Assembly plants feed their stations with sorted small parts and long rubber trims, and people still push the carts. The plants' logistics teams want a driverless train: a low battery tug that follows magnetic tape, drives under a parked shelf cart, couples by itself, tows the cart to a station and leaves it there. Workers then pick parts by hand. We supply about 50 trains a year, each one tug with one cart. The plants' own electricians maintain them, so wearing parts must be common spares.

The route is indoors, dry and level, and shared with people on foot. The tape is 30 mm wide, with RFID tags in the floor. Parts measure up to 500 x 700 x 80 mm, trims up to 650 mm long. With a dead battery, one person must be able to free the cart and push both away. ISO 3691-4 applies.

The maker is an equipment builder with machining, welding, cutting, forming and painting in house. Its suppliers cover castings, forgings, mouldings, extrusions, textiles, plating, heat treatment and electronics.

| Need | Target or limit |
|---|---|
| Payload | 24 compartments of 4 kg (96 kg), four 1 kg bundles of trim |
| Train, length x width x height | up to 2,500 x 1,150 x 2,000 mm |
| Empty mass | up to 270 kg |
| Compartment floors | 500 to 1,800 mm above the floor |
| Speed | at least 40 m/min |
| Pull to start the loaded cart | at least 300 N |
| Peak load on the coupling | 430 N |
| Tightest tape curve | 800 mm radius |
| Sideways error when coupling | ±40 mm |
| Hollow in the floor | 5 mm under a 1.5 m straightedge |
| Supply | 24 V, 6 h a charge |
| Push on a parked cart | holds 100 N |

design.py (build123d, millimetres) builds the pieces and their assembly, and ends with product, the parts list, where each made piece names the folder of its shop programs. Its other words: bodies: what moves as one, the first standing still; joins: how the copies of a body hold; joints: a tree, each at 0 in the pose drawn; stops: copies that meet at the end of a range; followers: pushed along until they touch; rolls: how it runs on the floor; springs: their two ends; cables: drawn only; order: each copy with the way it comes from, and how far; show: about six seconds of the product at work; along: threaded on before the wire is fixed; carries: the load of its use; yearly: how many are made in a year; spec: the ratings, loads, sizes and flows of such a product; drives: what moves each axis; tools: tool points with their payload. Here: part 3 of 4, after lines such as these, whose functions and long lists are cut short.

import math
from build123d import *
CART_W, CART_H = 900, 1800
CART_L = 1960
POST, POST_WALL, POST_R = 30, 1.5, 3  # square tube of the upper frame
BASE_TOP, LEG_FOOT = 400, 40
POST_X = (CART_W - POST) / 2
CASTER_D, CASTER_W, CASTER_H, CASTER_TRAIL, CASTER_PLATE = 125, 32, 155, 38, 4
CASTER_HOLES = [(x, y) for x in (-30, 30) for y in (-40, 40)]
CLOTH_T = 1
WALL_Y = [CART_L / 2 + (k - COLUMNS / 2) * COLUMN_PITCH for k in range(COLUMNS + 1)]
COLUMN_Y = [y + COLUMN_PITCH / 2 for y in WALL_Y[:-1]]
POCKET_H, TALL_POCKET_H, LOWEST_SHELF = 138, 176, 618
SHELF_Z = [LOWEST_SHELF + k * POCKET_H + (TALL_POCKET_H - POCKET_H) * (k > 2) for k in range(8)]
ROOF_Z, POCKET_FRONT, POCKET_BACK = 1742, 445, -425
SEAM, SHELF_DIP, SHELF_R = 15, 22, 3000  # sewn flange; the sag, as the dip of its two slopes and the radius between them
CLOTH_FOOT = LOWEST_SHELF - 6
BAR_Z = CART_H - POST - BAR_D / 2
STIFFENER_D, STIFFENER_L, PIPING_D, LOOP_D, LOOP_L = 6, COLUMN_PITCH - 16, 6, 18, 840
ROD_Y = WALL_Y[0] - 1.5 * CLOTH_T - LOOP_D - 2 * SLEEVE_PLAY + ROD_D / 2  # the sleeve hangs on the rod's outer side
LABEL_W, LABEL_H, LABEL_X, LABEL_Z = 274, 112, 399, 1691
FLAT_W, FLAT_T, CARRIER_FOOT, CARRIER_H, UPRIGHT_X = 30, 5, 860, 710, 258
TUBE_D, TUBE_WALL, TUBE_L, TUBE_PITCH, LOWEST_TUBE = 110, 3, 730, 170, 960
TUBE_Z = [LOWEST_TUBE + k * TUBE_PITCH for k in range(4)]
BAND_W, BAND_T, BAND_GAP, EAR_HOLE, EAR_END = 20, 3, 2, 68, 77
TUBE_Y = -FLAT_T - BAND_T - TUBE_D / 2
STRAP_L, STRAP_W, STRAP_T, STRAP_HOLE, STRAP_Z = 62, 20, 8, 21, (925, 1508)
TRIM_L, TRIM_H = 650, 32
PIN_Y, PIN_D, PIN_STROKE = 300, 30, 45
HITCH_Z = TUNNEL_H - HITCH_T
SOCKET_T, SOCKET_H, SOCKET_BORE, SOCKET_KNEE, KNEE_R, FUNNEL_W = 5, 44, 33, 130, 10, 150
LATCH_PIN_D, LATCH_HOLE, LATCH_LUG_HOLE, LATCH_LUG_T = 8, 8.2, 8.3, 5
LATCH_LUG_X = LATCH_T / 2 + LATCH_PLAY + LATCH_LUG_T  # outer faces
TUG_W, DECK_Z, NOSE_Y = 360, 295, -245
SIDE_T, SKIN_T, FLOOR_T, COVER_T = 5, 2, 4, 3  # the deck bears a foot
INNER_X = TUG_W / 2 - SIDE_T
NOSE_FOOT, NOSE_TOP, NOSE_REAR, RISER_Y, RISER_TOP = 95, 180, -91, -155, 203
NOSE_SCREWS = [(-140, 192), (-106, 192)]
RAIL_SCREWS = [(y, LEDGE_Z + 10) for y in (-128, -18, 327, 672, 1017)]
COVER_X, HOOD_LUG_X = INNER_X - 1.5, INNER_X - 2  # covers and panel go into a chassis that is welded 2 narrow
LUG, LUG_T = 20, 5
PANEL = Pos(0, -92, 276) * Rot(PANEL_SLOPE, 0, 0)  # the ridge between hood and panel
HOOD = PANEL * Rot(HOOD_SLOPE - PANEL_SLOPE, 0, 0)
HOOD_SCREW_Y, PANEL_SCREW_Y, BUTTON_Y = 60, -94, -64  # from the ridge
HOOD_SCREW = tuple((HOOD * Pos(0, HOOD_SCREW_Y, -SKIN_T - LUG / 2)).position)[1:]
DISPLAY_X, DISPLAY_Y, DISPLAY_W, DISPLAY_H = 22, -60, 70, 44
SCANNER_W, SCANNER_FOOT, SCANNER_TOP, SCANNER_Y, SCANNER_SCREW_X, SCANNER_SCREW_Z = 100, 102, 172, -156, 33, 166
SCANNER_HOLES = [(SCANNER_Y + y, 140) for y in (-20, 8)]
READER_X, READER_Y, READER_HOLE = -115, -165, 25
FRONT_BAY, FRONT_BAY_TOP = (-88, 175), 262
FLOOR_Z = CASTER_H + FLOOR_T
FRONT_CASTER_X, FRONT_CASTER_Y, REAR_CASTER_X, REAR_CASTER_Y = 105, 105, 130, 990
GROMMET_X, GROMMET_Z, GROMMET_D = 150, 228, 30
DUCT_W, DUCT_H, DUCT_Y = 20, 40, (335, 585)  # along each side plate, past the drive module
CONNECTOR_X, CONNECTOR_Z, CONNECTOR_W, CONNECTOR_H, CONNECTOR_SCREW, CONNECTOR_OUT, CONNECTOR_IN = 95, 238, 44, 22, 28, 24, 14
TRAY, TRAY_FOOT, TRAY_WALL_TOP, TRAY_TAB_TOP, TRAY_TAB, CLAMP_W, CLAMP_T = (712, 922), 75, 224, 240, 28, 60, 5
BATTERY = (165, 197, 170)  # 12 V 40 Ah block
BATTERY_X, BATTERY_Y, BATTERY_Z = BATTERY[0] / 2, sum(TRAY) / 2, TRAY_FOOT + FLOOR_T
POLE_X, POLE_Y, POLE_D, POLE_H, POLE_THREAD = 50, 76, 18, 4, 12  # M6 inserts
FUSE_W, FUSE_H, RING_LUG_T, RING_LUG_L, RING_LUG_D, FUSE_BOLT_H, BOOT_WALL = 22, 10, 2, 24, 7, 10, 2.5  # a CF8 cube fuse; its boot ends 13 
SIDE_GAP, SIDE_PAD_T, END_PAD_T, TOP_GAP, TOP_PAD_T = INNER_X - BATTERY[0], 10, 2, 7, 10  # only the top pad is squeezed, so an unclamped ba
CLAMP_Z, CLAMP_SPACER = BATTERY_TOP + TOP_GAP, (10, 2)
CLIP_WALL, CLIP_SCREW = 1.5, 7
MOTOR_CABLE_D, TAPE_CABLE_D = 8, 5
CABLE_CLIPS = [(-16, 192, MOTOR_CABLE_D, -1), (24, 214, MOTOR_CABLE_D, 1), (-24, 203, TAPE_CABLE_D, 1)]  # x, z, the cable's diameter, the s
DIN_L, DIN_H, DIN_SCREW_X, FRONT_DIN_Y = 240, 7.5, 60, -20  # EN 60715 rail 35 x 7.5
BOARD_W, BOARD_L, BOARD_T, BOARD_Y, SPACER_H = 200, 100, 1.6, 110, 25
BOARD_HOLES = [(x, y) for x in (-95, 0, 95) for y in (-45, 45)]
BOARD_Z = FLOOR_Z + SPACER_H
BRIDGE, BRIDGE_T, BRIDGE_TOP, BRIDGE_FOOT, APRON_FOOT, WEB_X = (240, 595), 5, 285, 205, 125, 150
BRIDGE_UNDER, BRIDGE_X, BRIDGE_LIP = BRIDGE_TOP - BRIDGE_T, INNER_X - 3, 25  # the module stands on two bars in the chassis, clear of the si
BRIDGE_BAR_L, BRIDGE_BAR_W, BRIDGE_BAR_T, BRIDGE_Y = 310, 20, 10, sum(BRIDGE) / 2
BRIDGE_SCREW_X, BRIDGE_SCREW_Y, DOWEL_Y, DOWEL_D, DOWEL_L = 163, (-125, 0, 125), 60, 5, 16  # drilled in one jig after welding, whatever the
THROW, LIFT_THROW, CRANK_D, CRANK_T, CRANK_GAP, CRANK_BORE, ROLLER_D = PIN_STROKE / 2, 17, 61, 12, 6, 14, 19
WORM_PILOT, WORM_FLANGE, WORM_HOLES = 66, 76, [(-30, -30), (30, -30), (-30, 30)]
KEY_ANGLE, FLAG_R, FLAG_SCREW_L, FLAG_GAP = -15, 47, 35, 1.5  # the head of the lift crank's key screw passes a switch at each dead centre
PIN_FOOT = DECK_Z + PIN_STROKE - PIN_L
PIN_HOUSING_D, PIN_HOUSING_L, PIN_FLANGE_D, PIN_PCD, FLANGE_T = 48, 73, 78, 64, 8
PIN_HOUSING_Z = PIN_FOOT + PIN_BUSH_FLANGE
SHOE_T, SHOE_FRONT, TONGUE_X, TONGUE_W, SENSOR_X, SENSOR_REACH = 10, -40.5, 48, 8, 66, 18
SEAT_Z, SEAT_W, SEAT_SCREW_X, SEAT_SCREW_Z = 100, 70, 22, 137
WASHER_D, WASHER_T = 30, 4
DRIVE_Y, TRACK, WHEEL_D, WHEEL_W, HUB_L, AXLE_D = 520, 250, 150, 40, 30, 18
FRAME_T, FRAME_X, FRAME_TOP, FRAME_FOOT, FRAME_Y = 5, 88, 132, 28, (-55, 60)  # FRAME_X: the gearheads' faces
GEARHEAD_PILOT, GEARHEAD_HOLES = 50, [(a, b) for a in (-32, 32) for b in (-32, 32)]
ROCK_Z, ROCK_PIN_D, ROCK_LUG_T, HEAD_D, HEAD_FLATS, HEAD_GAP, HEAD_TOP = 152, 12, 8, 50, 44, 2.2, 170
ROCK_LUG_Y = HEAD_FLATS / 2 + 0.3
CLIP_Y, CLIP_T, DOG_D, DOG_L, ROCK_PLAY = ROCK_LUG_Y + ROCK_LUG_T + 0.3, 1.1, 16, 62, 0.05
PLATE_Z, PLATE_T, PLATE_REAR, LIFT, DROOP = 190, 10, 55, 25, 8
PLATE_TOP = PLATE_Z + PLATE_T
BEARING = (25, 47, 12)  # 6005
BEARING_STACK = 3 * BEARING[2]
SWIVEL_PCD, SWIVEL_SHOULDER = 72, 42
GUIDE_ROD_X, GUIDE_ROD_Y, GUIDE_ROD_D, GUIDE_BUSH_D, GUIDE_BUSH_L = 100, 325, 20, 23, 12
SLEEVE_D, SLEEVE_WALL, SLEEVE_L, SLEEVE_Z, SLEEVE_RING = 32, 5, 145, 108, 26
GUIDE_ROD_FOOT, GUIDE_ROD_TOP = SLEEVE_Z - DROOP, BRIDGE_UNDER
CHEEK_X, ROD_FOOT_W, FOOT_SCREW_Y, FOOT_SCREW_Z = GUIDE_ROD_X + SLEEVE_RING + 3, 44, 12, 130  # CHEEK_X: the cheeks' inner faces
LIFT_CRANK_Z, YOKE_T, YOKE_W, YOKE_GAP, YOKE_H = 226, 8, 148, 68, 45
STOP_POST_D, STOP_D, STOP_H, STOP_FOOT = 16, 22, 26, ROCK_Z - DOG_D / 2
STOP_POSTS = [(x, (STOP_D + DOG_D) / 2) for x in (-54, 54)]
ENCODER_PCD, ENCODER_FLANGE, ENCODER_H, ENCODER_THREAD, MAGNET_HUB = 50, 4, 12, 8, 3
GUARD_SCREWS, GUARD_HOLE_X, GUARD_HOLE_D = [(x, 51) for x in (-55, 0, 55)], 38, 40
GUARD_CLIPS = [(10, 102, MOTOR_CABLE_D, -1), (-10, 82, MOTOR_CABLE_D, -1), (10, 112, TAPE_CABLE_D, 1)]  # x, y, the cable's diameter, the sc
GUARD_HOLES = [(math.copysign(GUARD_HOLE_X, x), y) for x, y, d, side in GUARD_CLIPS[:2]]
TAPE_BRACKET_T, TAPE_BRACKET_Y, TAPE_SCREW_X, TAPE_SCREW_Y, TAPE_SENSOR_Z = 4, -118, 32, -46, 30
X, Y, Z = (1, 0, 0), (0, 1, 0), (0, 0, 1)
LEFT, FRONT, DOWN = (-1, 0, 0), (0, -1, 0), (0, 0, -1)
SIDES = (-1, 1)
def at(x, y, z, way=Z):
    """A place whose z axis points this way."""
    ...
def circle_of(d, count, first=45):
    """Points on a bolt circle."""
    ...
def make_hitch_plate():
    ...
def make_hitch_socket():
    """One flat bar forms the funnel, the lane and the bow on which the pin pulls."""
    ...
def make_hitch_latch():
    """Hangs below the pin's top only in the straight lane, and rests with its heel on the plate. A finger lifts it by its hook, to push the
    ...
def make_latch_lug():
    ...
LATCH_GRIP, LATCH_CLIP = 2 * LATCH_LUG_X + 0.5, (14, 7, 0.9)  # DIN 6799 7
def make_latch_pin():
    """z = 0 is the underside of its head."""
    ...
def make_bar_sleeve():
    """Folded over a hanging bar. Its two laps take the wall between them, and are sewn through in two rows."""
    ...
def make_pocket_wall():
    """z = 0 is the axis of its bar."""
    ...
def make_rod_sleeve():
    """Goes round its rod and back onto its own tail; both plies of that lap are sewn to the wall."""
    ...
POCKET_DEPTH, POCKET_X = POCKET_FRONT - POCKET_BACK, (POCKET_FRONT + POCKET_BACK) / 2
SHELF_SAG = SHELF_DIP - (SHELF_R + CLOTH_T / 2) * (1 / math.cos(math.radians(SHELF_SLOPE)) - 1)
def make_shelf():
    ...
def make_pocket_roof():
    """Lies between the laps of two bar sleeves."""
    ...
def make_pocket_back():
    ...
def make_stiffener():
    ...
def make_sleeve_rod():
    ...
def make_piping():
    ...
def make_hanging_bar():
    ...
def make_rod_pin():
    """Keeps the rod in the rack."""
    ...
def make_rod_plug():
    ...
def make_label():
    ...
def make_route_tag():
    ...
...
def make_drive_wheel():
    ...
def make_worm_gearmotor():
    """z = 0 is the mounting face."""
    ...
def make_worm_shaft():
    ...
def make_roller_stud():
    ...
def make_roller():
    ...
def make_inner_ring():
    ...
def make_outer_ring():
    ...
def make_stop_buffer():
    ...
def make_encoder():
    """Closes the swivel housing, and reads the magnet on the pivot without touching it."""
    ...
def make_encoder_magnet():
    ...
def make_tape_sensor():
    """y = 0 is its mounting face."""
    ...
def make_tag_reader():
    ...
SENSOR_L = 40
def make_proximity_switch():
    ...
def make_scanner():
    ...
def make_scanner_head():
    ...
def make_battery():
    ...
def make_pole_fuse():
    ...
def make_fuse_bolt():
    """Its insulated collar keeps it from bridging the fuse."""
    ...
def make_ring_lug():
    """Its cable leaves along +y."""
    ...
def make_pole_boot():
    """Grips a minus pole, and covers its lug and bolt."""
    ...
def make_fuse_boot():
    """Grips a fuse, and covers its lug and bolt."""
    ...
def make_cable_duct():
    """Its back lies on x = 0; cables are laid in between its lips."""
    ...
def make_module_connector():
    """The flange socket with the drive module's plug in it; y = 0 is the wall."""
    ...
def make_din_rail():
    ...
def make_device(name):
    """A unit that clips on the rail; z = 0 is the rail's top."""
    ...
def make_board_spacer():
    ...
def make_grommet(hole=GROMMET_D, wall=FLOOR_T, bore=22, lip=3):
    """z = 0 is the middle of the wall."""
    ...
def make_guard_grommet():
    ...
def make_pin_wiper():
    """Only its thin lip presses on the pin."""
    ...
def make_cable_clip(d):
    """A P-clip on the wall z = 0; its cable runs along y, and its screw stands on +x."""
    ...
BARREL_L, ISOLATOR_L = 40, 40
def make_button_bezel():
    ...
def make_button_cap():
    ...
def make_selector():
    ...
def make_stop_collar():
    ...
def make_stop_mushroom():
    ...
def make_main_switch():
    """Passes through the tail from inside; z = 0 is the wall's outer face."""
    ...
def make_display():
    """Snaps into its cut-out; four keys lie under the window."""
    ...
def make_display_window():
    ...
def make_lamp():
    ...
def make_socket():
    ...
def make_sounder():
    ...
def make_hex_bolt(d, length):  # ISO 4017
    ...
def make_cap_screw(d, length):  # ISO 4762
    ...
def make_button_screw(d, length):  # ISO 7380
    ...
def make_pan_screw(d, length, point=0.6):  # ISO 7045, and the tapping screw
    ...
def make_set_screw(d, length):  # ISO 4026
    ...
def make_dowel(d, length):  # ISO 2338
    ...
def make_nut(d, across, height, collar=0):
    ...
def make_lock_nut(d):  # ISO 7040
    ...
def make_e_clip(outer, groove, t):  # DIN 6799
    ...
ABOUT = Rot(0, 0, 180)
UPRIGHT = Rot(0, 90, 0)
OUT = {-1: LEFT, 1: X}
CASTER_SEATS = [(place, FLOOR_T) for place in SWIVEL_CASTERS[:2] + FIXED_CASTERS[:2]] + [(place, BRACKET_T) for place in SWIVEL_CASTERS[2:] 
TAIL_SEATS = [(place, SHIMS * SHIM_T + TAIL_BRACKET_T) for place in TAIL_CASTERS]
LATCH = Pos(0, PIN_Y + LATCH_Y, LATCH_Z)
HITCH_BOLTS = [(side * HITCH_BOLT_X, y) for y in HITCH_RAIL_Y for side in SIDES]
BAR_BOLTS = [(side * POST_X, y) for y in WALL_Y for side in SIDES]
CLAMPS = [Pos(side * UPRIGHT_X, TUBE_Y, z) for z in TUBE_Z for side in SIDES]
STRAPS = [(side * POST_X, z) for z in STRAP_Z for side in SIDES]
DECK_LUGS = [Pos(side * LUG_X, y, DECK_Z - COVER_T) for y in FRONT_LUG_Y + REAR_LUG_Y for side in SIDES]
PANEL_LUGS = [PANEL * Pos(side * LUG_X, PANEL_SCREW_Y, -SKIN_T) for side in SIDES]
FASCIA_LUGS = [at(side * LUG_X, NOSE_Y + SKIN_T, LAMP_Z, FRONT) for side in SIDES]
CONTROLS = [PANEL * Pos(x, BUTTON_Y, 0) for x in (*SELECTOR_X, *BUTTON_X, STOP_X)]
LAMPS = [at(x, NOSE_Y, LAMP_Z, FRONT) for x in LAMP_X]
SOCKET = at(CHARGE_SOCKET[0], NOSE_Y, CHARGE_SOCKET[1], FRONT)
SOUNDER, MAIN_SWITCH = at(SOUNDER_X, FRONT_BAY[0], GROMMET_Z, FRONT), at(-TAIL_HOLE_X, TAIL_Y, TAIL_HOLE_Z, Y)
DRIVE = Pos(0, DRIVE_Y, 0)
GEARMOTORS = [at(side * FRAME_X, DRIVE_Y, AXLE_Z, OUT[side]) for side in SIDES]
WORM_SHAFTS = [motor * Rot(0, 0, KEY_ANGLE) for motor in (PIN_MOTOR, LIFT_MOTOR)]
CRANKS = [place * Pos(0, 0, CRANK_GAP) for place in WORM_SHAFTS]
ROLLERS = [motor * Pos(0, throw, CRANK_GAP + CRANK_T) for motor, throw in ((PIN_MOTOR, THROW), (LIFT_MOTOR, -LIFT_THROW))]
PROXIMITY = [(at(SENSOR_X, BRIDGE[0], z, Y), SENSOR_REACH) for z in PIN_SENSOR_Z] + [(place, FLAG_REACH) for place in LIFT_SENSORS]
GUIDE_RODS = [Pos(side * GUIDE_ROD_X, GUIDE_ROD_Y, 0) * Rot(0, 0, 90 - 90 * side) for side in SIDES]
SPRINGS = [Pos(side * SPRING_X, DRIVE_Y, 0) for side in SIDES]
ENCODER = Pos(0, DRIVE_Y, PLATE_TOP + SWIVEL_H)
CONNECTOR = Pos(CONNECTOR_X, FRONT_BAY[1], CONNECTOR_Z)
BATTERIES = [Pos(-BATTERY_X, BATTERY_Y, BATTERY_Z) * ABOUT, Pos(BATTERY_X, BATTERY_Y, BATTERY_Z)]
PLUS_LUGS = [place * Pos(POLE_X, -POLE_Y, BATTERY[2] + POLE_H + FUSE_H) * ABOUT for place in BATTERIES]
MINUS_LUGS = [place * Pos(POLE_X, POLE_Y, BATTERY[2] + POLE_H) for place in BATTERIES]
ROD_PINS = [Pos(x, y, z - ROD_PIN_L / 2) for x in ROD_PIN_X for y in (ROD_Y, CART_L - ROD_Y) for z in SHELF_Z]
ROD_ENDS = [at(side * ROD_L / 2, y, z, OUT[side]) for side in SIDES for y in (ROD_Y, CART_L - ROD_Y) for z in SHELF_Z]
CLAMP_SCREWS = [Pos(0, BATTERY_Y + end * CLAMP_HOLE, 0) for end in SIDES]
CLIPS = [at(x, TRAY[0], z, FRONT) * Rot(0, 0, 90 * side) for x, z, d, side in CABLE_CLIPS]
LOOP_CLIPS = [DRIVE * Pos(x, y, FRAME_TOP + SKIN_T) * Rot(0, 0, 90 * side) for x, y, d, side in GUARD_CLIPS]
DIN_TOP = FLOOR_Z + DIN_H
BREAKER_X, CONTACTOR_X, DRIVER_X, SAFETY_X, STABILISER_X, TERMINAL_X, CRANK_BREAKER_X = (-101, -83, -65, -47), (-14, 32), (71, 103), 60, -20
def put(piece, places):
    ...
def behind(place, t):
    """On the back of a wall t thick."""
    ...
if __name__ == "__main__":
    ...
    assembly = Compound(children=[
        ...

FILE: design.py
        *put(make_hex_bolt(8, 20), [place * at(x, y, -CASTER_PLATE, DOWN) for place, t in CASTER_SEATS for x, y in CASTER_HOLES]),  # Caster bolt
        *put(make_hex_bolt(8, 30), [place * at(x, y, -CASTER_PLATE, DOWN) for place, t in TAIL_SEATS for x, y in CASTER_HOLES]),  # Tail bolt
        *put(make_lock_nut(8), [place * Pos(x, y, t) for place, t in CASTER_SEATS + TAIL_SEATS for x, y in CASTER_HOLES]),  # Caster nut
        Pos(0, PIN_Y, HITCH_Z) * make_hitch_plate(),  # Hitch plate-1
        Pos(0, PIN_Y, HITCH_Z - SOCKET_H) * make_hitch_socket(),  # Hitch socket-1
        Pos(0, PIN_Y, 0) * make_hitch_latch(),  # Hitch latch-1
        *put(make_latch_lug(), [LATCH * Pos(side * (LATCH_LUG_X - LATCH_LUG_T / 2), 0, 0) for side in SIDES]),  # Latch lug
        LATCH * at(LATCH_LUG_X, 0, 0, X) * make_latch_pin(),  # Latch pin-1
        LATCH * at(LATCH_LUG_X - LATCH_GRIP, 0, 0, LEFT) * ABOUT * make_e_clip(*LATCH_CLIP),  # Latch clip-1
        *put(make_hex_bolt(8, 60), [Pos(x, y, BASE_TOP) for x, y in HITCH_BOLTS]),  # Hitch bolt
        *put(make_ring(16, 8.4, 1.6), [at(x, y, HITCH_Z, DOWN) for x, y in HITCH_BOLTS]),  # Hitch washer
        *put(make_lock_nut(8), [at(x, y, HITCH_Z - 1.6, DOWN) for x, y in HITCH_BOLTS]),  # Hitch nut
        *put(make_pocket_wall(), [Pos(0, WALL_Y[0], BAR_Z), Pos(0, WALL_Y[3], BAR_Z) * ABOUT]),  # End wall
        *put(make_pocket_wall(), [Pos(0, WALL_Y[1], BAR_Z), Pos(0, WALL_Y[2], BAR_Z) * ABOUT]),  # Divider
        *put(make_bar_sleeve(), [Pos(0, y, BAR_Z) for y in WALL_Y]),  # Bar sleeve

        *put(make_shelf(), [Pos(POCKET_X, y, z) for y in COLUMN_Y for z in SHELF_Z]),  # Shelf
        *put(make_stiffener(), [Pos(POCKET_FRONT - STIFFENER_D / 2, y, z - SHELF_SAG - (CLOTH_T + STIFFENER_D) / 2) for y in COLUMN_Y for z in SHELF_Z]),  # Stiffener
        *put(make_pocket_roof(), [Pos(POCKET_X, y, ROOF_Z) for y in COLUMN_Y]),  # Pocket roof
        *put(make_pocket_back(), [at(POCKET_BACK, y, (ROOF_Z + LOWEST_SHELF - SHELF_DIP) / 2, X) for y in COLUMN_Y]),  # Pocket back
        *put(make_piping(), [Pos(POCKET_FRONT + PIPING_D / 2, y, (ROOF_Z + CLOTH_FOOT) / 2) * UPRIGHT for y in WALL_Y]),  # Piping
        *put(make_rod_sleeve(), [Pos(0, WALL_Y[0] - CLOTH_T, z) * ABOUT for z in SHELF_Z] + [Pos(0, WALL_Y[3] + CLOTH_T, z) for z in SHELF_Z]),  # Rod sleeve
        *put(make_sleeve_rod(), [Pos(0, y, z) for y in (ROD_Y, CART_L - ROD_Y) for z in SHELF_Z]),  # Sleeve rod
        *put(make_rod_pin(), ROD_PINS),  # Rod pin
        *put(make_rod_plug(), ROD_ENDS),  # Rod plug
        *put(make_hanging_bar(), [Pos(0, y, BAR_Z) for y in WALL_Y]),  # Hanging bar
        *put(make_button_screw(6, 40), [Pos(x, y, CART_H) for x, y in BAR_BOLTS]),  # Bar screw
        at(LABEL_X, POST, LABEL_Z, Y) * make_label(),  # Label-1
        at(55, POST + CLOTH_T, CART_H - POST, FRONT) * make_route_tag(),  # Route tag-1
        *put(make_carrier_rail(), [at(0, 0, z, FRONT) for z in (CARRIER_FOOT + FLAT_W / 2, CARRIER_FOOT + CARRIER_H - FLAT_W / 2)]),  # Carrier rail
        *put(make_carrier_upright(), [at(x, 0, CARRIER_FOOT + CARRIER_H / 2, FRONT) * Rot(0, 0, 90) for x in (-POST_X, -UPRIGHT_X, UPRIGHT_X, POST_X)]),  # Carrier upright
        *put(make_clamp_saddle(), CLAMPS),  # Clamp saddle
        *put(make_clamp_band(), [place * ABOUT for place in CLAMPS]),  # Clamp band
        *put(make_button_screw(5, 16), [place * at(0, -BAND_GAP / 2 - BAND_T, side * EAR_HOLE, FRONT) for place in CLAMPS for side in SIDES]),  # Clamp screw
        *put(make_lock_nut(5), [place * at(0, BAND_GAP / 2 + BAND_T, side * EAR_HOLE, Y) for place in CLAMPS for side in SIDES]),  # Clamp nut
        *put(make_clear_tube(), [Pos(0, TUBE_Y, z) for z in TUBE_Z]),  # Clear tube
        *put(make_trim_bundle(), [Pos((TUBE_L - TRIM_L) / 2, TUBE_Y, z) for z in TUBE_Z]),  # Trim bundle
        *put(make_front_strap(), [at(x, -FLAT_T, z, FRONT) for x, z in STRAPS]),  # Front strap
        *put(make_back_strap(), [at(x, POST, z, Y) for x, z in STRAPS]),  # Back strap
        *put(make_hex_bolt(6, 50), [at(x + side * STRAP_HOLE, -FLAT_T - STRAP_T, z, FRONT) for x, z in STRAPS for side in SIDES]),  # Strap bolt
        Pos(POST_X + STRAP_HOLE, POST / 2, STRAP_Z[1] + 3) * make_keeper_chain(),  # Keeper chain-1

        *put(make_side_plate(), [Pos(side * (TUG_W - SIDE_T) / 2, 0, 0) for side in SIDES]),  # Side plate
        Location() * make_front_bridge(),  # Front bridge-1
        Location() * make_battery_tray(),  # Battery tray-1
        Location() * make_rear_bridge(),  # Rear bridge-1
        *put(make_lug(), DECK_LUGS + PANEL_LUGS + FASCIA_LUGS),  # Cover lug
        *put(make_lug(), [place * Pos(0, 0, TRAY_TAB_TOP - FLOOR_T) for place in CLAMP_SCREWS]),  # Tray lug
        Pos(-TUG_W / 2, 0, 0) * make_left_side_rail(),  # Left side rail-1
        Pos(TUG_W / 2, 0, 0) * make_right_side_rail(),  # Right side rail-1
        *put(make_button_screw(5, 8), [at(side * (TUG_W / 2 + SKIN_T), y, z, OUT[side]) for side in SIDES for y, z in RAIL_SCREWS + NOSE_SCREWS]),  # Side screw
        Pos(0, 0, DECK_Z - COVER_T) * make_front_cover(),  # Front cover-1
        Pos(0, 0, DECK_Z - COVER_T) * make_battery_cover(),  # Battery cover-1
        *put(make_button_screw(5, 8), [place * Pos(0, 0, COVER_T) for place in DECK_LUGS] + [place * Pos(0, 0, SKIN_T) for place in PANEL_LUGS + FASCIA_LUGS]),  # Cover screw
        Pos(0, PIN_Y, DECK_Z - COVER_T / 2) * make_pin_wiper(),  # Pin wiper-1
        PANEL * make_control_panel(),  # Control panel-1
        *put(make_hood_lug(), [HOOD * at(side * HOOD_LUG_X, HOOD_SCREW_Y, -SKIN_T - LUG / 2, OUT[side]) for side in SIDES]),  # Hood lug
        *put(make_button_screw(5, 16), [at(side * TUG_W / 2, *HOOD_SCREW, OUT[side]) for side in SIDES]),  # Hood screw
        HOOD * make_hood_plate(),  # Hood plate-1
        CONTROLS[0] * make_selector(),  # Selector-1
        CONTROLS[1] * make_selector(),  # Release selector-1
        *put(make_button_bezel(), CONTROLS[2:4]),  # Button bezel
        *put(make_button_cap(), CONTROLS[2:4]),  # Button cap
        CONTROLS[4] * make_stop_collar(),  # Stop collar-1
        CONTROLS[4] * make_stop_mushroom(),  # Stop mushroom-1
        *put(make_nut(22, 27, 5), [behind(place, SKIN_T) for place in CONTROLS] + [MAIN_SWITCH]),  # Button nut
        PANEL * Pos(DISPLAY_X, DISPLAY_Y, 0) * make_display(),  # Display-1
        PANEL * Pos(DISPLAY_X, DISPLAY_Y, 0) * make_display_window(),  # Display window-1
        Location() * make_fascia(),  # Fascia-1
        *put(make_lamp(), LAMPS),  # Lamp
        SOCKET * make_socket(),  # Charge socket-1
        SOUNDER * make_sounder(),  # Sounder-1
        *put(make_nut(16, 19, 3), [behind(place, SKIN_T) for place in [*LAMPS, SOCKET]] + [behind(SOUNDER, FLOOR_T)]),  # Panel nut
        MAIN_SWITCH * make_main_switch(),  # Main switch-1
        Location() * make_nose_box(),  # Nose box-1
        Location() * make_scanner_bracket(),  # Scanner bracket-1
        Pos(0, SCANNER_Y, SCANNER_FOOT) * make_scanner(),  # Scanner-1
        Pos(0, SCANNER_Y, SCANNER_TOP) * make_scanner_head(),  # Scanner head-1
        *put(make_button_screw(5, 10), [at(side * (SCANNER_W / 2 + SKIN_T), y, z, OUT[side]) for side in SIDES for y, z in SCANNER_HOLES]),  # Scanner screw
        *put(make_button_screw(5, 12), [at(side * SCANNER_SCREW_X, NOSE_Y, SCANNER_SCREW_Z, FRONT) for side in SIDES]),  # Bracket screw
        *put(make_lock_nut(5), [at(side * SCANNER_SCREW_X, NOSE_Y + 2 * SKIN_T, SCANNER_SCREW_Z, Y) for side in SIDES]),  # Bracket nut
        Pos(READER_X, READER_Y, NOSE_FOOT) * make_tag_reader(),  # Tag reader-1
        *put(make_button_screw(5, 12), [Pos(READER_X + side * READER_HOLE, READER_Y, NOSE_FOOT + SKIN_T) for side in SIDES]),  # Reader screw

        *put(make_battery(), BATTERIES),  # Battery
        *put(make_pole_fuse(), [place * Pos(0, 0, -FUSE_H) for place in PLUS_LUGS]),  # Pole fuse
        *put(make_ring_lug(), PLUS_LUGS + MINUS_LUGS),  # Ring lug
        *put(make_fuse_bolt(), [place * Pos(0, 0, RING_LUG_T) for place in PLUS_LUGS]),  # Fuse bolt
        *put(make_hex_bolt(6, 12), [place * Pos(0, 0, RING_LUG_T) for place in MINUS_LUGS]),  # Pole bolt
        *put(make_fuse_boot(), PLUS_LUGS),  # Fuse boot
        *put(make_pole_boot(), MINUS_LUGS),  # Pole boot
        *put(make_side_pad(), [at(side * INNER_X, BATTERY_Y, CASTER_H + 30, OUT[-side]) * Rot(0, 0, 90) for side in SIDES]),  # Side pad
        *put(make_end_pad(), [at(0, y, BATTERY_Z + 50, way) for y, way in ((TRAY[0] + FLOOR_T, Y), (TRAY[1] - FLOOR_T, FRONT))]),  # End pad
        Pos(0, BATTERY_Y, CLAMP_Z) * Rot(0, 0, 90) * make_battery_clamp(),  # Battery clamp-1
        Pos(0, BATTERY_Y, CLAMP_Z - TOP_PAD_T) * Rot(0, 0, 90) * make_top_pad(),  # Top pad-1
        *put(make_clamp_spacer(), [place * Pos(0, 0, (TRAY_TAB_TOP + CLAMP_Z) / 2) * UPRIGHT for place in CLAMP_SCREWS]),  # Clamp spacer
        *put(make_cap_screw(5, 30), [place * Pos(0, 0, CLAMP_Z + CLAMP_T) for place in CLAMP_SCREWS]),  # Battery screw
        *put(make_cable_clip(MOTOR_CABLE_D), CLIPS[:2] + LOOP_CLIPS[:2]),  # Motor cable clip
        *put(make_cable_clip(TAPE_CABLE_D), [CLIPS[2], LOOP_CLIPS[2]]),  # Sensor cable clip
        *put(make_button_screw(4, 6), [place * Pos(clip[-2] / 2 + CLIP_SCREW, 0, 2) for place, clip in zip(CLIPS + LOOP_CLIPS, CABLE_CLIPS + GUARD_CLIPS)]),  # Clip screw
        *put(make_cable_duct(), [Pos(side * INNER_X, sum(DUCT_Y) / 2, GROMMET_Z) * Rot(0, 0, 90 - 90 * side) for side in SIDES]),  # Cable duct
        CONNECTOR * make_module_connector(),  # Module connector-1
        *put(make_button_screw(4, 6), [CONNECTOR * at(side * CONNECTOR_SCREW, 2, 0, Y) for side in SIDES]),  # Connector screw
        *put(make_din_rail(), [Pos(0, y, FLOOR_Z) for y in (FRONT_DIN_Y, REAR_CASTER_Y)]),  # DIN rail
        *put(make_button_screw(4, 6), [Pos(side * DIN_SCREW_X, y, FLOOR_Z + 1) for y in (FRONT_DIN_Y, REAR_CASTER_Y) for side in SIDES]),  # Rail screw
        *put(make_device("Breaker"), [Pos(x, REAR_CASTER_Y, DIN_TOP) for x in BREAKER_X] + [Pos(CRANK_BREAKER_X, FRONT_DIN_Y, DIN_TOP)]),  # Breaker
        *put(make_device("Contactor"), [Pos(x, REAR_CASTER_Y, DIN_TOP) for x in CONTACTOR_X]),  # Contactor
        *put(make_device("Motor driver"), [Pos(x, REAR_CASTER_Y, DIN_TOP) for x in DRIVER_X]),  # Motor driver
        Pos(SAFETY_X, FRONT_DIN_Y, DIN_TOP) * make_device("Safety controller"),  # Safety controller-1
        Pos(STABILISER_X, FRONT_DIN_Y, DIN_TOP) * make_device("Stabiliser"),  # Stabiliser-1
        Pos(TERMINAL_X, FRONT_DIN_Y, DIN_TOP) * make_device("Terminal block"),  # Terminal block-1
        Pos(0, BOARD_Y, BOARD_Z) * make_control_board(),  # Control board-1
        *put(make_board_spacer(), [Pos(x, BOARD_Y + y, FLOOR_Z) for x, y in BOARD_HOLES]),  # Board spacer
        *put(make_pan_screw(3, 6), [Pos(x, BOARD_Y + y, BOARD_Z + BOARD_T) for x, y in BOARD_HOLES]),  # Board screw
        *put(make_grommet(), [at(side * GROMMET_X, y - end * FLOOR_T / 2, GROMMET_Z, Y) for y, end in zip(FRONT_BAY, SIDES) for side in SIDES]),  # Grommet

        Location() * make_drive_bridge(),  # Drive bridge-1
        *put(make_bridge_bar(), [Pos(side * (INNER_X - BRIDGE_BAR_W / 2), BRIDGE_Y, BRIDGE_UNDER - BRIDGE_BAR_T) * Rot(0, 0, 90 * side) for side in SIDES]),  # Bridge bar
        *put(make_dowel(DOWEL_D, DOWEL_L), [Pos(x, y, BRIDGE_UNDER - BRIDGE_BAR_T + 2) for x, y in BRIDGE_DOWELS]),  # Bridge dowel
        *put(make_bridge_cheek(), [Pos(side * (CHEEK_X + BRIDGE_T / 2), 0, 0) for side in SIDES]),  # Bridge cheek
        *put(make_button_screw(6, 16), [Pos(x, y, BRIDGE_TOP) for x, y in BRIDGE_SCREWS]),  # Bridge screw
        PIN_MOTOR * make_worm_gearmotor(),  # Pin gearmotor-1
        WORM_SHAFTS[0] * make_worm_shaft(),  # Pin gearmotor shaft-1
        LIFT_MOTOR * make_worm_gearmotor(),  # Lift gearmotor-1
        WORM_SHAFTS[1] * make_worm_shaft(),  # Lift gearmotor shaft-1
        *put(make_cap_screw(5, 10), [behind(motor * Pos(x, y), 5) for motor in (PIN_MOTOR, LIFT_MOTOR) for x, y in WORM_HOLES]),  # Flange screw
        *put(make_crank(), CRANKS),  # Crank
        CRANKS[0] * at(CRANK_KEY_TOP + 20, 0, CRANK_T / 2, X) * make_set_screw(5, 20),  # Crank set screw-1
        CRANKS[1] * at(CRANK_KEY_TOP + FLAG_SCREW_L, 0, CRANK_T / 2, X) * make_cap_screw(5, FLAG_SCREW_L),  # Flag screw-1
        *put(make_roller_stud(), ROLLERS),  # Roller stud
        *put(make_roller(), ROLLERS),  # Roller
        *put(make_proximity_switch(), [place * Pos(0, 0, reach) for place, reach in PROXIMITY]),  # Proximity switch
        *put(make_nut(8, 13, 4), [behind(place, 0) for place, reach in PROXIMITY]),  # Switch nut
        Pos(0, PIN_Y, PIN_HOUSING_Z) * make_pin_housing(),  # Pin housing-1
        *put(make_pin_bush(), [Pos(0, PIN_Y, PIN_HOUSING_Z), at(0, PIN_Y, PIN_HOUSING_Z + PIN_HOUSING_L, DOWN)]),  # Pin bush
        *put(make_button_screw(6, 12), [Pos(x, PIN_Y + y, BRIDGE_TOP) for x, y in circle_of(PIN_PCD, 4)]),  # Pin housing screw
        Pos(0, PIN_Y, PIN_FOOT) * make_tow_pin(),  # Tow pin-1
        Pos(0, PIN_Y, PIN_FOOT - SHOE_T) * make_pin_shoe(),  # Pin shoe-1
        at(0, PIN_Y, PIN_FOOT - SHOE_T, DOWN) * make_end_washer(),  # End washer-1
        at(0, PIN_Y, PIN_FOOT - SHOE_T - WASHER_T, DOWN) * make_cap_screw(8, 25),  # Shoe screw-1
        Pos(0, PIN_Y, SEAT_Z) * make_pin_spring(),  # Pin spring-1
        Pos(0, PIN_Y, SEAT_Z) * make_spring_seat(),  # Spring seat-1
        Pos(0, PIN_Y, SEAT_Z) * make_end_washer(),  # End washer-2
        *put(make_button_screw(8, 20), [Pos(0, PIN_Y, SEAT_Z + WASHER_T), *(place * Pos(0, 0, BRIDGE_TOP) for place in SPRINGS)]),  # Spigot screw
        *put(make_lock_nut(8), [at(0, PIN_Y, SEAT_Z - FLOOR_T, DOWN), *(place * at(0, 0, BRIDGE_UNDER - WASHER_T, DOWN) for place in SPRINGS)]),  # Spigot nut
        *put(make_cap_screw(5, 10), [at(side * SEAT_SCREW_X, BRIDGE[0] - FLOOR_T, SEAT_SCREW_Z, FRONT) for side in SIDES]),  # Seat screw

        *put(make_guide_rod(), [place * Pos(0, 0, GUIDE_ROD_FOOT) for place in GUIDE_RODS]),  # Guide rod
        *put(make_end_washer(), [place * Pos(0, 0, PLATE_TOP) for place in SPRINGS]),  # End washer
        *put(make_button_screw(8, 16), [place * Pos(0, 0, PLATE_TOP + WASHER_T) for place in SPRINGS]),  # Plate spigot screw
        *put(make_rod_foot(), [place * Pos(0, 0, GUIDE_ROD_FOOT) for place in GUIDE_RODS]),  # Rod foot
        *put(make_cap_screw(6, 10), [place * at(CHEEK_X + BRIDGE_T - GUIDE_ROD_X, side * FOOT_SCREW_Y, FOOT_SCREW_Z, X) for place in GUIDE_RODS for side in SIDES]),  # Foot screw
        *put(make_button_screw(8, 16), [place * at(0, 0, GUIDE_ROD_FOOT - BRIDGE_T, DOWN) for place in GUIDE_RODS]),  # Rod end screw
        *put(make_button_screw(10, 20), [place * Pos(0, 0, BRIDGE_TOP) for place in GUIDE_RODS]),  # Rod screw
        *put(make_drive_spring(), [place * Pos(0, 0, PLATE_TOP) for place in SPRINGS]),  # Drive spring
        *put(make_guide_sleeve(), [place * Pos(0, 0, SLEEVE_Z) for place in GUIDE_RODS]),  # Guide sleeve
        *put(make_guide_bush(), [place * Pos(0, 0, SLEEVE_Z + z) for z in (0, SLEEVE_L - GUIDE_BUSH_L) for place in GUIDE_RODS]),  # Guide bush
        DRIVE * Pos(0, 0, PLATE_Z) * make_lift_plate(),  # Lift plate-1
        DRIVE * Pos(0, PLATE_REAR - YOKE_T / 2, PLATE_TOP) * make_lift_yoke(),  # Lift yoke-1
        *put(make_stop_post(), [DRIVE * Pos(x, y, (STOP_FOOT + PLATE_TOP) / 2) * UPRIGHT for x, y in STOP_POSTS]),  # Stop post
        *put(make_stop_buffer(), [DRIVE * Pos(x, y, STOP_FOOT) for x, y in STOP_POSTS]),  # Stop buffer
        DRIVE * Pos(0, 0, PLATE_TOP) * make_swivel_housing(),  # Swivel housing-1
        *put(make_cap_screw(6, 16), [DRIVE * Pos(x, y, PLATE_TOP + FLANGE_T) for x, y in circle_of(SWIVEL_PCD, 4)]),  # Swivel housing screw
        *put(make_outer_ring(), [DRIVE * Pos(0, 0, PLATE_TOP + k * BEARING[2]) for k in (0, 2)]),  # Bearing outer ring
        *put(make_inner_ring(), [DRIVE * Pos(0, 0, PLATE_TOP + k * BEARING[2]) for k in (0, 2)]),  # Bearing inner ring
        DRIVE * Pos(0, 0, PLATE_TOP + BEARING[2]) * make_outer_spacer(),  # Outer spacer-1
        DRIVE * Pos(0, 0, PLATE_TOP + BEARING[2]) * make_inner_spacer(),  # Inner spacer-1
        DRIVE * Pos(0, 0, ROCK_Z) * make_pivot(),  # Pivot-1
        DRIVE * Pos(0, 0, PLATE_TOP + BEARING_STACK) * make_end_washer(),  # End washer-5
        DRIVE * Pos(0, 0, PLATE_TOP + BEARING_STACK + WASHER_T) * make_encoder_magnet(),  # Encoder magnet-1
        DRIVE * Pos(0, 0, PLATE_TOP + BEARING_STACK + WASHER_T + MAGNET_HUB) * make_button_screw(8, 20),  # Pivot screw-1
        ENCODER * make_encoder(),  # Encoder-1
        *put(make_cap_screw(4, 10), [ENCODER * Pos(x, y, ENCODER_FLANGE) for x, y in circle_of(ENCODER_PCD, 2, 0)]),  # Encoder screw
        DRIVE * at(0, 0, ROCK_Z, FRONT) * make_rocker_pin(),  # Rocker pin-1
        DRIVE * at(0, CLIP_Y, ROCK_Z, Y) * make_e_clip(18.5, CLIP_GROOVE, CLIP_T),  # Rocker clip-1
        DRIVE * make_drive_frame(),  # Drive frame-1
        DRIVE * make_wheel_guard(),  # Wheel guard-1
        *put(make_button_screw(5, 8), [DRIVE * Pos(x, y, FRAME_TOP + SKIN_T) for x, y in GUARD_SCREWS]),  # Guard screw
        *put(make_guard_grommet(), [DRIVE * Pos(x, y, FRAME_TOP + SKIN_T / 2) for x, y in GUARD_HOLES]),  # Guard grommet
        *put(make_rocker_lug(), [DRIVE * Pos(0, end * (ROCK_LUG_Y + ROCK_LUG_T / 2), ROCK_Z) for end in SIDES]),  # Rocker lug
        *put(make_gearmotor(), GEARMOTORS),  # Drive gearmotor
        *put(make_gearmotor_shaft(), GEARMOTORS),  # Drive shaft
        *put(make_cap_screw(6, 16), [place * Pos(x, y, FRAME_T) for place in GEARMOTORS for x, y in GEARHEAD_HOLES]),  # Gearhead screw
        *put(make_drive_wheel(), [place * Pos(0, 0, SHAFT_SHOULDER) for place in GEARMOTORS]),  # Drive wheel
        *put(make_end_washer(), [place * Pos(0, 0, SHAFT_SHOULDER + HUB_L) for place in GEARMOTORS]),  # End washer
        *put(make_end_washer(), [place * Pos(0, 0, BRIDGE_UNDER - WASHER_T) for place in SPRINGS]),  # End washer
        *put(make_lock_nut(8), [place * Pos(0, 0, SHAFT_SHOULDER + HUB_L + WASHER_T) for place in GEARMOTORS]),  # Wheel nut
        DRIVE * make_tape_bracket(),  # Tape bracket-1
        DRIVE * Pos(0, TAPE_BRACKET_Y - TAPE_BRACKET_T / 2, TAPE_SENSOR_Z) * make_tape_sensor(),  # Tape sensor-1
        *put(make_button_screw(5, 16), [DRIVE * at(side * TAPE_SCREW_X, TAPE_BRACKET_Y + TAPE_BRACKET_T / 2, TAPE_SENSOR_Z + 12, Y) for side in SIDES]),  # Tape sensor screw

        *put(make_button_screw(5, 10), [DRIVE * Pos(side * TAPE_SCREW_X, TAPE_SCREW_Y, FRAME_TOP + TAPE_BRACKET_T) for side in SIDES]),  # Tape bracket screw
    ])


# ---------------------------------------------------------------- Parts list
STEEL, SHEET, BRIGHT, BRONZE = "mild steel S235", "steel DC01", "free-cutting steel 11SMnPb30", "phosphor bronze"
BLUE, GREY, BLACK, ZINC = "#3f83c4 paint", "#b4b4b2 paint", "#1d1d1f paint", "zinc steel"


def made(material, finish, *names, folder=None, **more):
    return {name: {"folder": folder or name.lower().replace(" ", "_"), "material": material, "finish": finish, **more} for name in names}


def standard(size, *names, **more):
    return {name: {"bought": size, **more} for name in names}


def unit(what, material, finish, grams, *threads, **more):
    return {"bought": what, "material": material, "finish": finish, "grams": grams, **({"threads": list(threads)} if threads else {}), **more}


def thread(male, d, pitch, start, way, length):
    return {"male": male, "d": d, "pitch": pitch, "from": list(start), "to": [a + b * length for a, b in zip(start, way)]}


def neck(d, length):
    return thread(True, d, 1, (0, 0, 0), DOWN, length)


SWIVEL_CASTER, FIXED_CASTER = "swivel caster 125 x 32, polyurethane, 200 kg", "fixed caster 125 x 32, polyurethane, 200 kg"
FOOT_BRAKE = "floor lock (foot brake) with self-locking toggle, return spring and release pedal, for a mounting height of 170, rubber pad sprung at 250 N"
GEARMOTOR = "brushless right-angle geared motor 24 V 100 W 30:1, 8 N m, with Hall sensors and spring-applied brake with latching release lever and monitoring switch"
PIN_GEARMOTOR, LIFT_GEARMOTOR = "worm geared motor 24 V 25 W, 20 rpm, 6 N m", "worm geared motor 24 V 30 W, 8 rpm, 20 N m"
CAM_FOLLOWER = "cam follower 19 x 11, short M8 stud"
SCANNER, DISPLAY = "safety laser scanner 24 V 5 W, 8 zones with warning fields", "route display with four keys, 5 V 1 W, serial"
PUSH_BUTTON, STOP_BUTTON = "push button 22 mm, green, 24 V 3 A", "emergency stop button 22 mm, twist to release, two break contacts, 24 V 3 A"

pieces = {
    **made(STEEL, BLUE, "Base side rail", "Base end rail", "Cross rail", "Hitch rail", "Leg", "Post", "Top side rail", "Top end rail", "Top tie", "Caster bracket", "Tail bracket"),
    **made(STEEL, BLUE, "Hitch ferrule", "Bar ferrule", "Rod rack"),
    **made(STEEL, BLUE, "Hitch plate", "Hitch socket", "Latch lug", "Carrier rail", "Carrier upright", "Front strap", "Back strap"),
    **made(SHEET, BLUE, "Skirt", "Clamp saddle", "Clamp band"),
    **made("PVC", "#f0cd12 plastic", "Bumper"),
    **made("PVC", "#c9c7c2 plastic", "Piping", "Stiffener"),
    **made("PC", "clear", "Clear tube"),
    **made("PET", "white plastic", "Label", "Route tag", flexible=True),
    **made("fabric", "#a09a90 fabric", "End wall", folder="pocket_wall"),  # PVC-coated polyester
    **made("fabric", "#403e3c fabric", "Divider", folder="pocket_wall"),
    **made("fabric", "#a09a90 fabric", "Rod sleeve", "Bar sleeve"),
    **made("fabric", "#403e3c fabric", "Shelf", "Pocket roof", "Pocket back"),
    **made(STEEL, ZINC, "Hanging bar", "Sleeve rod", "Battery clamp", "Clamp spacer", "Pin shoe", "Spring seat", "Crank", "End washer", "Hitch latch", "Rod foot", "Caster shim"),
    **made(STEEL, GREY, "Side plate", "Front bridge", "Battery tray", "Rear bridge", "Bridge bar"),
    **made(STEEL, GREY, "Cover lug", "Tray lug", folder="lug"),
    **made(STEEL, BLACK, "Hood lug", "Drive bridge", "Bridge cheek", "Lift plate", "Lift yoke", "Guide sleeve", "Stop post", "Drive frame", "Rocker lug"),
    **made(SHEET, "#d8bd2a paint", "Left side rail", "Right side rail"),
    **made(STEEL, "#a5a39e paint", "Front cover", "Battery cover"),
    **made(SHEET, BLACK, "Control panel", "Fascia", "Scanner bracket", "Wheel guard"),
    **made(SHEET, "#dedcd2 paint", "Nose box"),
    **made("aluminium 5052-H32", "aluminium", "Hood plate"),
    **made("stainless steel 304", "stainless steel", "Tape bracket"),
    **made(BRIGHT, "blackened steel", "Pin housing", "Swivel housing", "Inner spacer", "Outer spacer"),
    **made("steel C45", "blackened steel", "Pivot", "Rocker pin"),
    **made("steel C45", "steel", "Tow pin"),
    **made("hardened shaft steel", "steel", "Guide rod"),
    **made(BRONZE, "bronze", "Pin bush", "Guide bush"),
    **made("spring steel", "blackened steel", "Pin spring", "Drive spring"),
    **made("foam", "black foam", "Side pad", "End pad", "Top pad"),  # soft cellular EPDM
    **made("FR4", "green", "Control board"),

    **standard("ISO4017 M8x20", "Caster bolt"),
    **standard("ISO4017 M8x30", "Tail bolt"),
    **standard("ISO4017 M8x60", "Hitch bolt"),
    **standard("ISO4017 M6x12", "Pole bolt"),
    **standard("ISO4017 M6x50", "Strap bolt"),
    **standard("ISO7040 M8", "Caster nut", "Hitch nut", "Wheel nut", "Spigot nut"),
    **standard("ISO7040 M5", "Bracket nut", "Clamp nut"),
    **standard("ISO4035 M8x1", "Switch nut"),
    **standard("ISO7089 M8", "Hitch washer"),
    **standard("ISO7380 M4x6", "Rail screw", "Clip screw", "Connector screw"),
    **standard("ISO7380 M5x8", "Side screw", "Cover screw", "Guard screw", finish=ZINC),
    **standard("ISO7380 M5x10", "Scanner screw", "Tape bracket screw"),
    **standard("ISO7380 M5x16", "Hood screw", finish="blackened steel"),
    **standard("ISO7380 M5x12", "Bracket screw", "Reader screw", finish=ZINC),
    **standard("ISO7380 M5x16", "Clamp screw", "Tape sensor screw", finish=ZINC),
    **standard("ISO7380 M6x12", "Pin housing screw"),
    **standard("ISO7380 M6x16", "Bridge screw"),
    **standard("ISO7380 M6x40", "Bar screw", finish=ZINC),
    **standard("ISO7380 M8x20", "Spigot screw", "Pivot screw"),
    **standard("ISO7380 M8x16", "Rod end screw", "Plate spigot screw"),
    **standard("ISO7380 M10x20", "Rod screw"),
    **standard("ISO4762 M4x10", "Encoder screw"),
    **standard("ISO4762 M5x35", "Flag screw"),
    **standard("ISO4762 M6x10", "Foot screw"),
    **standard("ISO4762 M5x10", "Flange screw", "Seat screw"),
    **standard("ISO4762 M5x30", "Battery screw"),
    **standard("ISO4762 M6x16", "Swivel housing screw", "Gearhead screw"),
    **standard("ISO4762 M8x25", "Shoe screw"),
    **standard("ISO4026 M5x20", "Crank set screw"),
    **standard("ISO2338 5x16", "Bridge dowel"),
    **standard("ISO7045 M3x6", "Board screw"),
    **standard("TAPPING 4.8x19", "Bumper screw"),
    **standard("DIN6799 7", "Latch clip"),
    **standard("DIN6799 9", "Rocker clip"),
    **standard("BEARING 6005", "Bearing outer ring", "Bearing inner ring"),

    "Caster plate": unit(SWIVEL_CASTER, "steel", ZINC, 330),
    "Caster fork": unit(SWIVEL_CASTER, "steel", ZINC, 420),
    "Caster wheel": unit(SWIVEL_CASTER, "polyurethane", "#38363a rubber", 450),
    "Floor lock": unit(FOOT_BRAKE, "steel", ZINC, 750),
    "Floor lock foot": unit(FOOT_BRAKE, "steel", ZINC, 600),
    "Fixed fork": unit(FIXED_CASTER, "steel", ZINC, 480),
    "Fixed wheel": unit(FIXED_CASTER, "polyurethane", "#38363a rubber", 450),
    "Corner buffer": unit("rubber buffer 36 x 14 with steel washer", "rubber", "black rubber", 18),
    "Keeper chain": unit("link chain 2 mm, 7 links", "steel", ZINC, 9),
    "Trim bundle": unit("bundle of rubber trim mouldings", "rubber", "#232322 plastic", 900, prop=True),
    "Drive gearmotor": unit(GEARMOTOR, "aluminium", "#9a9da3 paint", 3600, *[thread(False, 6, 1, (x, y, 0), DOWN, 14) for x, y in GEARHEAD_HOLES]),
    "Drive shaft": unit(GEARMOTOR, "steel", "steel", 225, thread(True, 8, 1.25, (0, 0, SHAFT_END), Z, STUD_L)),
    "Drive wheel": unit("drive wheel 150 x 40, polyurethane on steel, keyed bore 18", "polyurethane", "#56623c rubber", 1700),
    "Pin gearmotor": unit(PIN_GEARMOTOR, "aluminium", "#9a9da3 paint", 950),
    "Pin gearmotor shaft": unit(PIN_GEARMOTOR, "steel", "steel", 60),
    "Lift gearmotor": unit(LIFT_GEARMOTOR, "aluminium", "#9a9da3 paint", 950),
    "Lift gearmotor shaft": unit(LIFT_GEARMOTOR, "steel", "steel", 60),
    "Roller stud": unit(CAM_FOLLOWER, "steel", "steel", 16, thread(True, 8, 1.25, (0, 0, 0), DOWN, CRANK_T)),
    "Roller": unit(CAM_FOLLOWER, "steel", "steel", 14),
    "Stop buffer": unit("rubber hose, bore 16, wall 3, 26 long", "rubber", "black rubber", 6),
    "Encoder": unit("redundant contactless absolute angle sensor, 2 x 5 V, two crossed outputs 0.5 to 4.5 V", "plastic", "black plastic", 45),
    "Encoder magnet": unit("ring magnet 30 mm on a steel hub, for the angle sensor", "steel", "nickel", 30),
    "Tape sensor": unit("magnetic tape sensor 24 V 1 W, position 0.5 to 4.5 V, tape-present output, fork left and fork right inputs", "plastic", "black plastic", 250, *[thread(False, 5, 0.8, (side * TAPE_SCREW_X, 0, 12), FRONT, 14) for side in SIDES]),
    "Tag reader": unit("RFID floor tag reader 24 V 2 W, serial at 5 V", "plastic", "black plastic", 300, *[thread(False, 5, 0.8, (side * READER_HOLE, 0, 0), DOWN, 12) for side in SIDES]),
    "Proximity switch": unit("inductive proximity switch M8, 24 V PNP, 3 mm", "steel", "stainless steel", 18, neck(8, SENSOR_L)),
    "Scanner": unit(SCANNER, "aluminium", "#efc412 paint", 950, *[thread(False, 5, 0.8, (side * SCANNER_W / 2, y - SCANNER_Y, z - SCANNER_FOOT), OUT[-side], 10) for side in SIDES for y, z in SCANNER_HOLES]),
    "Scanner head": unit(SCANNER, "plastic", "black plastic", 150),
    "Battery": unit("sealed lead gel battery 12 V 40 Ah, with M6 inserts and carrying strap", "plastic", "#45484d plastic", 13200,
                    *[thread(False, 6, 1, (POLE_X, end * POLE_Y, BATTERY[2] + POLE_H), DOWN, POLE_THREAD) for end in SIDES]),
    "Pole fuse": unit("battery terminal fuse CF8, 58 V 40 A", "ceramic", "white plastic", 15),
    "Fuse bolt": unit("insulated bolt M6 x 20 for a terminal fuse", "steel", ZINC, 9, thread(True, 6, 1, (0, 0, 0), DOWN, 20)),
    "Ring lug": unit("tubular ring lug for M6", "copper", "nickel", 5),
    "Fuse boot": unit("rubber boot for a terminal fuse", "rubber", "red rubber", 10),
    "Pole boot": unit("rubber boot for a battery pole", "rubber", "black rubber", 6),
    "Cable duct": unit("self-adhesive cable duct 20 x 40, 250 long", "PVC", "grey plastic", 52),
    "Module connector": unit("keyed flange socket with latching plug, 36 poles, 5 A", "plastic", "black plastic", 45),
    "DIN rail": unit("DIN rail 35 x 7.5, 240 long", "steel", ZINC, 85),
    "Breaker": unit("DC circuit breaker 48 V for DIN rail: 25, 20, 10, 6 and 2 A, curve C", "plastic", "light grey plastic", 120),
    "Contactor": unit("contactor 24 V DC coil, 32 A, with mirror contact, for DIN rail", "plastic", "dark grey plastic", 480),
    "Motor driver": unit("brushless motor driver 24 V, 7 A rated, 14 A peak, with torque-limit input, brake and speed outputs, for DIN rail", "aluminium", "#30343a paint", 280),
    "Safety controller": unit("safety controller 24 V 5 W, two channels, with speed monitor, two analogue inputs and relay outputs 6 A, for DIN rail", "plastic", "#efc412 plastic", 450),
    "Stabiliser": unit("DC-DC converter 21-36 V to 24 V 5 A, with remote switch input and cut-off under 21 V, for DIN rail", "plastic", "#3d5f94 plastic", 500),
    "Terminal block": unit("terminal block 32 A, 8 poles, for DIN rail", "plastic", "grey plastic", 90),
    "Board spacer": unit("hexagon spacer M3 x 25, male-female", "brass", "brass", 5, thread(True, 3, 0.5, (0, 0, 0), DOWN, FLOOR_T), thread(False, 3, 0.5, (0, 0, SPACER_H), DOWN, 8)),
    "Grommet": unit("rubber grommet for a 30 hole in 4 sheet", "rubber", "black rubber", 4),
    "Guard grommet": unit("rubber grommet for a 40 hole in 2 sheet", "rubber", "black rubber", 4),
    "Pin wiper": unit("rubber wiper grommet, bore 30", "rubber", "black rubber", 4),
    "Selector": unit("selector switch 22 mm, two latching positions, 24 V 3 A", "plastic", "black plastic", 35, neck(22, BARREL_L)),
    "Release selector": unit("selector switch 22 mm, spring return, two make contacts, 24 V 3 A", "plastic", "black plastic", 40, neck(22, BARREL_L)),
    "Button bezel": unit(PUSH_BUTTON, "plastic", "black plastic", 28, neck(22, BARREL_L)),
    "Button cap": unit(PUSH_BUTTON, "plastic", "#35a35a plastic", 3),
    "Stop collar": unit(STOP_BUTTON, "plastic", "#eab612 plastic", 40, neck(22, BARREL_L)),
    "Stop mushroom": unit(STOP_BUTTON, "plastic", "#d0261e plastic", 14),
    "Main switch": unit("battery main switch 24 V 50 A, 22 mm mounting", "plastic", "#d0261e plastic", 110, thread(True, 22, 1, (0, 0, -FLOOR_T), Z, FLOOR_T + 10)),
    "Button nut": unit("panel nut M22 x 1", "brass", "nickel", 10, thread(False, 22, 1, (0, 0, 0), Z, 5)),
    "Rod pin": unit("spring pin ISO 8752 3 x 18", "spring steel", ZINC, 0.6),
    "Rod plug": unit("rubber plug for 12 x 1 tube", "rubber", "grey rubber", 2),
    "Latch pin": unit("clevis pin 8 x 25, grooved for a clip", "steel", ZINC, 12),
    "Motor cable clip": unit("rubber-lined steel P-clip for 8 mm cable", "steel", ZINC, 4),
    "Sensor cable clip": unit("rubber-lined steel P-clip for 5 mm cable", "steel", ZINC, 3),
    "Display": unit(DISPLAY, "plastic", "#2a2a2c plastic", 70),
    "Display window": unit(DISPLAY, "plastic", "white plastic", 4),
    "Lamp": unit("LED lamp 16 mm, 24 V 0.5 W, white", "plastic", "white plastic", 10, neck(16, 28)),
    "Charge socket": unit("panel socket 16 mm, 24 V 10 A, with shrouded contacts and interlock pole", "brass", "nickel", 20, neck(16, 20)),
    "Sounder": unit("sounder 24 V 0.5 W, 16 mm mounting", "plastic", "black plastic", 20, neck(16, 14)),
    "Panel nut": unit("panel nut M16 x 1", "brass", "nickel", 3, thread(False, 16, 1, (0, 0, 0), Z, 3)),
}


# ---------------------------------------------------------------- Order of assembly
def each(name, last, first=1):
    return [f"{name}-{k}" for k in range(first, last + 1)]


def step(copies, way=None, travel=0, **more):
    return {"put": [copies] if isinstance(copies, str) else copies, **({"from": list(way), "travel": travel} if way else {}), **more}


def group(name, steps, way=None, travel=0, **more):
    return [{"group": name, "steps": steps}, step("@" + name, way, travel, **more)]


def both_sides(name, count, travel, first=1):
    """Copies on the left, then as many on the right, each from outside."""
    return [step(each(name, first + (k + 1) * count - 1, first + k * count), OUT[side], travel) for k, side in enumerate(SIDES)]


def caster_steps(swivel, fixed):
    """These swivel and fixed casters, from below."""
    units = [[f"Caster {part}-{k}" for part in ("plate", "fork", "wheel")] for k in swivel] + [[f"Fixed fork-{k}", f"Fixed wheel-{k}"] for k in fixed]
    return [step(caster, DOWN, 40) for caster in units]


def crank_steps(name, k, way):
    return [step([f"{name}-1", f"{name} shaft-1"]), step(f"Crank-{k}", way, 20), step([f"Roller stud-{k}", f"Roller-{k}"], way, 20)]


PANEL_UP, PANEL_DOWN, HOOD_UP = tuple(PANEL.z_axis.direction), tuple(-PANEL.z_axis.direction), tuple(HOOD.z_axis.direction)
KEY_WAYS = [tuple(place.x_axis.direction) for place in CRANKS]

chassis = [step("Side plate-1"), step(["Front bridge-1", "Battery tray-1"], X, 50), step("Rear bridge-1", X, 50), step("Side plate-2", X, 50), step(each("Cover lug", 14) + each("Bridge bar", 2), Z, 100),
           step("Tray lug-1", FRONT, 40), step("Tray lug-2", Y, 40), step(each("Bridge dowel", 2), Z, 30)]

drive_frame = [
    step("Drive frame-1"), step(each("Rocker lug", 2), Z, 20),
    *(step([f"Drive gearmotor-{k}", f"Drive shaft-{k}"], path=[[-5 * side, 0, 0], [0, 0, -130]]) for k, side in zip((1, 2), SIDES)),
    *both_sides("Gearhead screw", 4, 25), *both_sides("Drive wheel", 1, 60), *both_sides("End washer", 1, 30, 6), *both_sides("Wheel nut", 1, 30),
    *group("tape sensor", [step("Tape bracket-1"), step("Tape sensor-1", FRONT, 20), step(each("Tape sensor screw", 2), Y, 20)], FRONT, 60), step(each("Tape bracket screw", 2), Z, 20),
    step("Pivot-1", Z, 50), step("Rocker pin-1", FRONT, 90), step("Rocker clip-1", LEFT, 40),
    *group("wheel guard", [step("Wheel guard-1"), step(each("Guard grommet", 2), Z, 15), step([*each("Motor cable clip", 4, 3), "Sensor cable clip-2"], Z, 20), step(each("Clip screw", 6, 4), Z, 20)], Z, 100),
    step(each("Guard screw", 3), Z, 20),
]
swivel_housing = [
    step("Swivel housing-1"), step(["Bearing outer ring-2", "Bearing inner ring-2"], DOWN, 45), step(["Outer spacer-1", "Inner spacer-1"], DOWN, 35), step(["Bearing outer ring-1", "Bearing inner ring-1"], DOWN, 20),
]
lift_plate = [
    step("Lift plate-1"), step("Lift yoke-1", Z, 20), step(each("Guide sleeve", 2), Z, 100), step(each("Stop post", 2), DOWN, 20),
    step(each("Guide bush", 2), DOWN, 20), step(each("Guide bush", 4, 3), Z, 20), step(each("Stop buffer", 2), DOWN, 35),
    *group("swivel housing", swivel_housing, Z, 60), step(each("Swivel housing screw", 4), Z, 50),
    step(each("End washer", 4, 3), Z, 20), step(each("Plate spigot screw", 2), Z, 30),
]
drive_unit = [
    *drive_frame, *group("lift plate", lift_plate, Z, 100), step("End washer-5", Z, 30), step("Encoder magnet-1", Z, 30), step("Pivot screw-1", Z, 40),
    step("Encoder-1", Z, 20), step(each("Encoder screw", 2), Z, 20), step(each("Drive spring", 2), Z, 90),
]
drive_module = [
    step("Drive bridge-1"), step(each("Bridge cheek", 2), DOWN, 170),
    step(each("Spigot screw", 3, 2), Z, 30), step(each("End washer", 9, 8), DOWN, 90), step(each("Spigot nut", 3, 2), DOWN, 90),
    *group("pin housing", [step("Pin housing-1"), step("Pin bush-1", DOWN, 30), step("Pin bush-2", Z, 30)], DOWN, 180), step(each("Pin housing screw", 4), Z, 20),
    step("Tow pin-1", Z, 90), step("Pin shoe-1", DOWN, 100), step("End washer-1", DOWN, 90), step("Shoe screw-1", DOWN, 110), step("Pin spring-1", DOWN, 90),
    *group("spring seat", [step("Spring seat-1"), step("End washer-2", Z, 60), step("Spigot screw-1", Z, 60), step("Spigot nut-1", DOWN, 20)], DOWN, 70), step(each("Seat screw", 2), FRONT, 20),
    *group("pin drive", [*crank_steps("Pin gearmotor", 1, Y), step("Crank set screw-1", KEY_WAYS[0], 30)], FRONT, 50), step(each("Flange screw", 3), FRONT, 60),
    *group("drive unit", drive_unit, DOWN, 220), step(each("Guide rod", 2), DOWN, 200), step(each("Rod screw", 2), Z, 35),
    step(each("Rod foot", 2), DOWN, 60), step(each("Rod end screw", 2), DOWN, 30), *both_sides("Foot screw", 2, 50),
    step(each("Proximity switch", 2), FRONT, 30), step(each("Switch nut", 2), FRONT, 30), step(each("Proximity switch", 4, 3), Y, 30), step(each("Switch nut", 4, 3), Y, 50),
    *group("lift drive", crank_steps("Lift gearmotor", 2, FRONT), Y, 80), step(each("Flange screw", 6, 4), Y, 60), step("Flag screw-1", KEY_WAYS[1], 50),
]
nose = [
    step("Nose box-1"), step("Tag reader-1", DOWN, 20), step(each("Reader screw", 2), Z, 120), step("Charge socket-1", FRONT, 30), step("Panel nut-5", Y, 25),
    *group("scanner", [step("Scanner bracket-1"), step(["Scanner-1", "Scanner head-1"], Z, 90), *both_sides("Scanner screw", 2, 20)], Z, 110),
    step(each("Bracket screw", 2), FRONT, 20), step(each("Bracket nut", 2), path=[[0, 10, 0], [0, 0, 60]]),
]
panel = [
    step("Control panel-1"), step(each("Hood lug", 2), DOWN, 30), step("Hood plate-1", HOOD_UP, 20), step(["Selector-1", "Release selector-1"], PANEL_UP, 50),
    *(step([f"Button bezel-{k}", f"Button cap-{k}"], PANEL_UP, 50) for k in (1, 2)), step(["Stop collar-1", "Stop mushroom-1"], PANEL_UP, 50),
    step(each("Button nut", 5), PANEL_DOWN, 50), step(["Display-1", "Display window-1"], PANEL_UP, 35),
]
RAIL_UNITS = {1: ["Safety controller-1", "Stabiliser-1", "Terminal block-1", "Breaker-5"], 2: each("Breaker", 4) + each("Contactor", 2) + each("Motor driver", 2)}
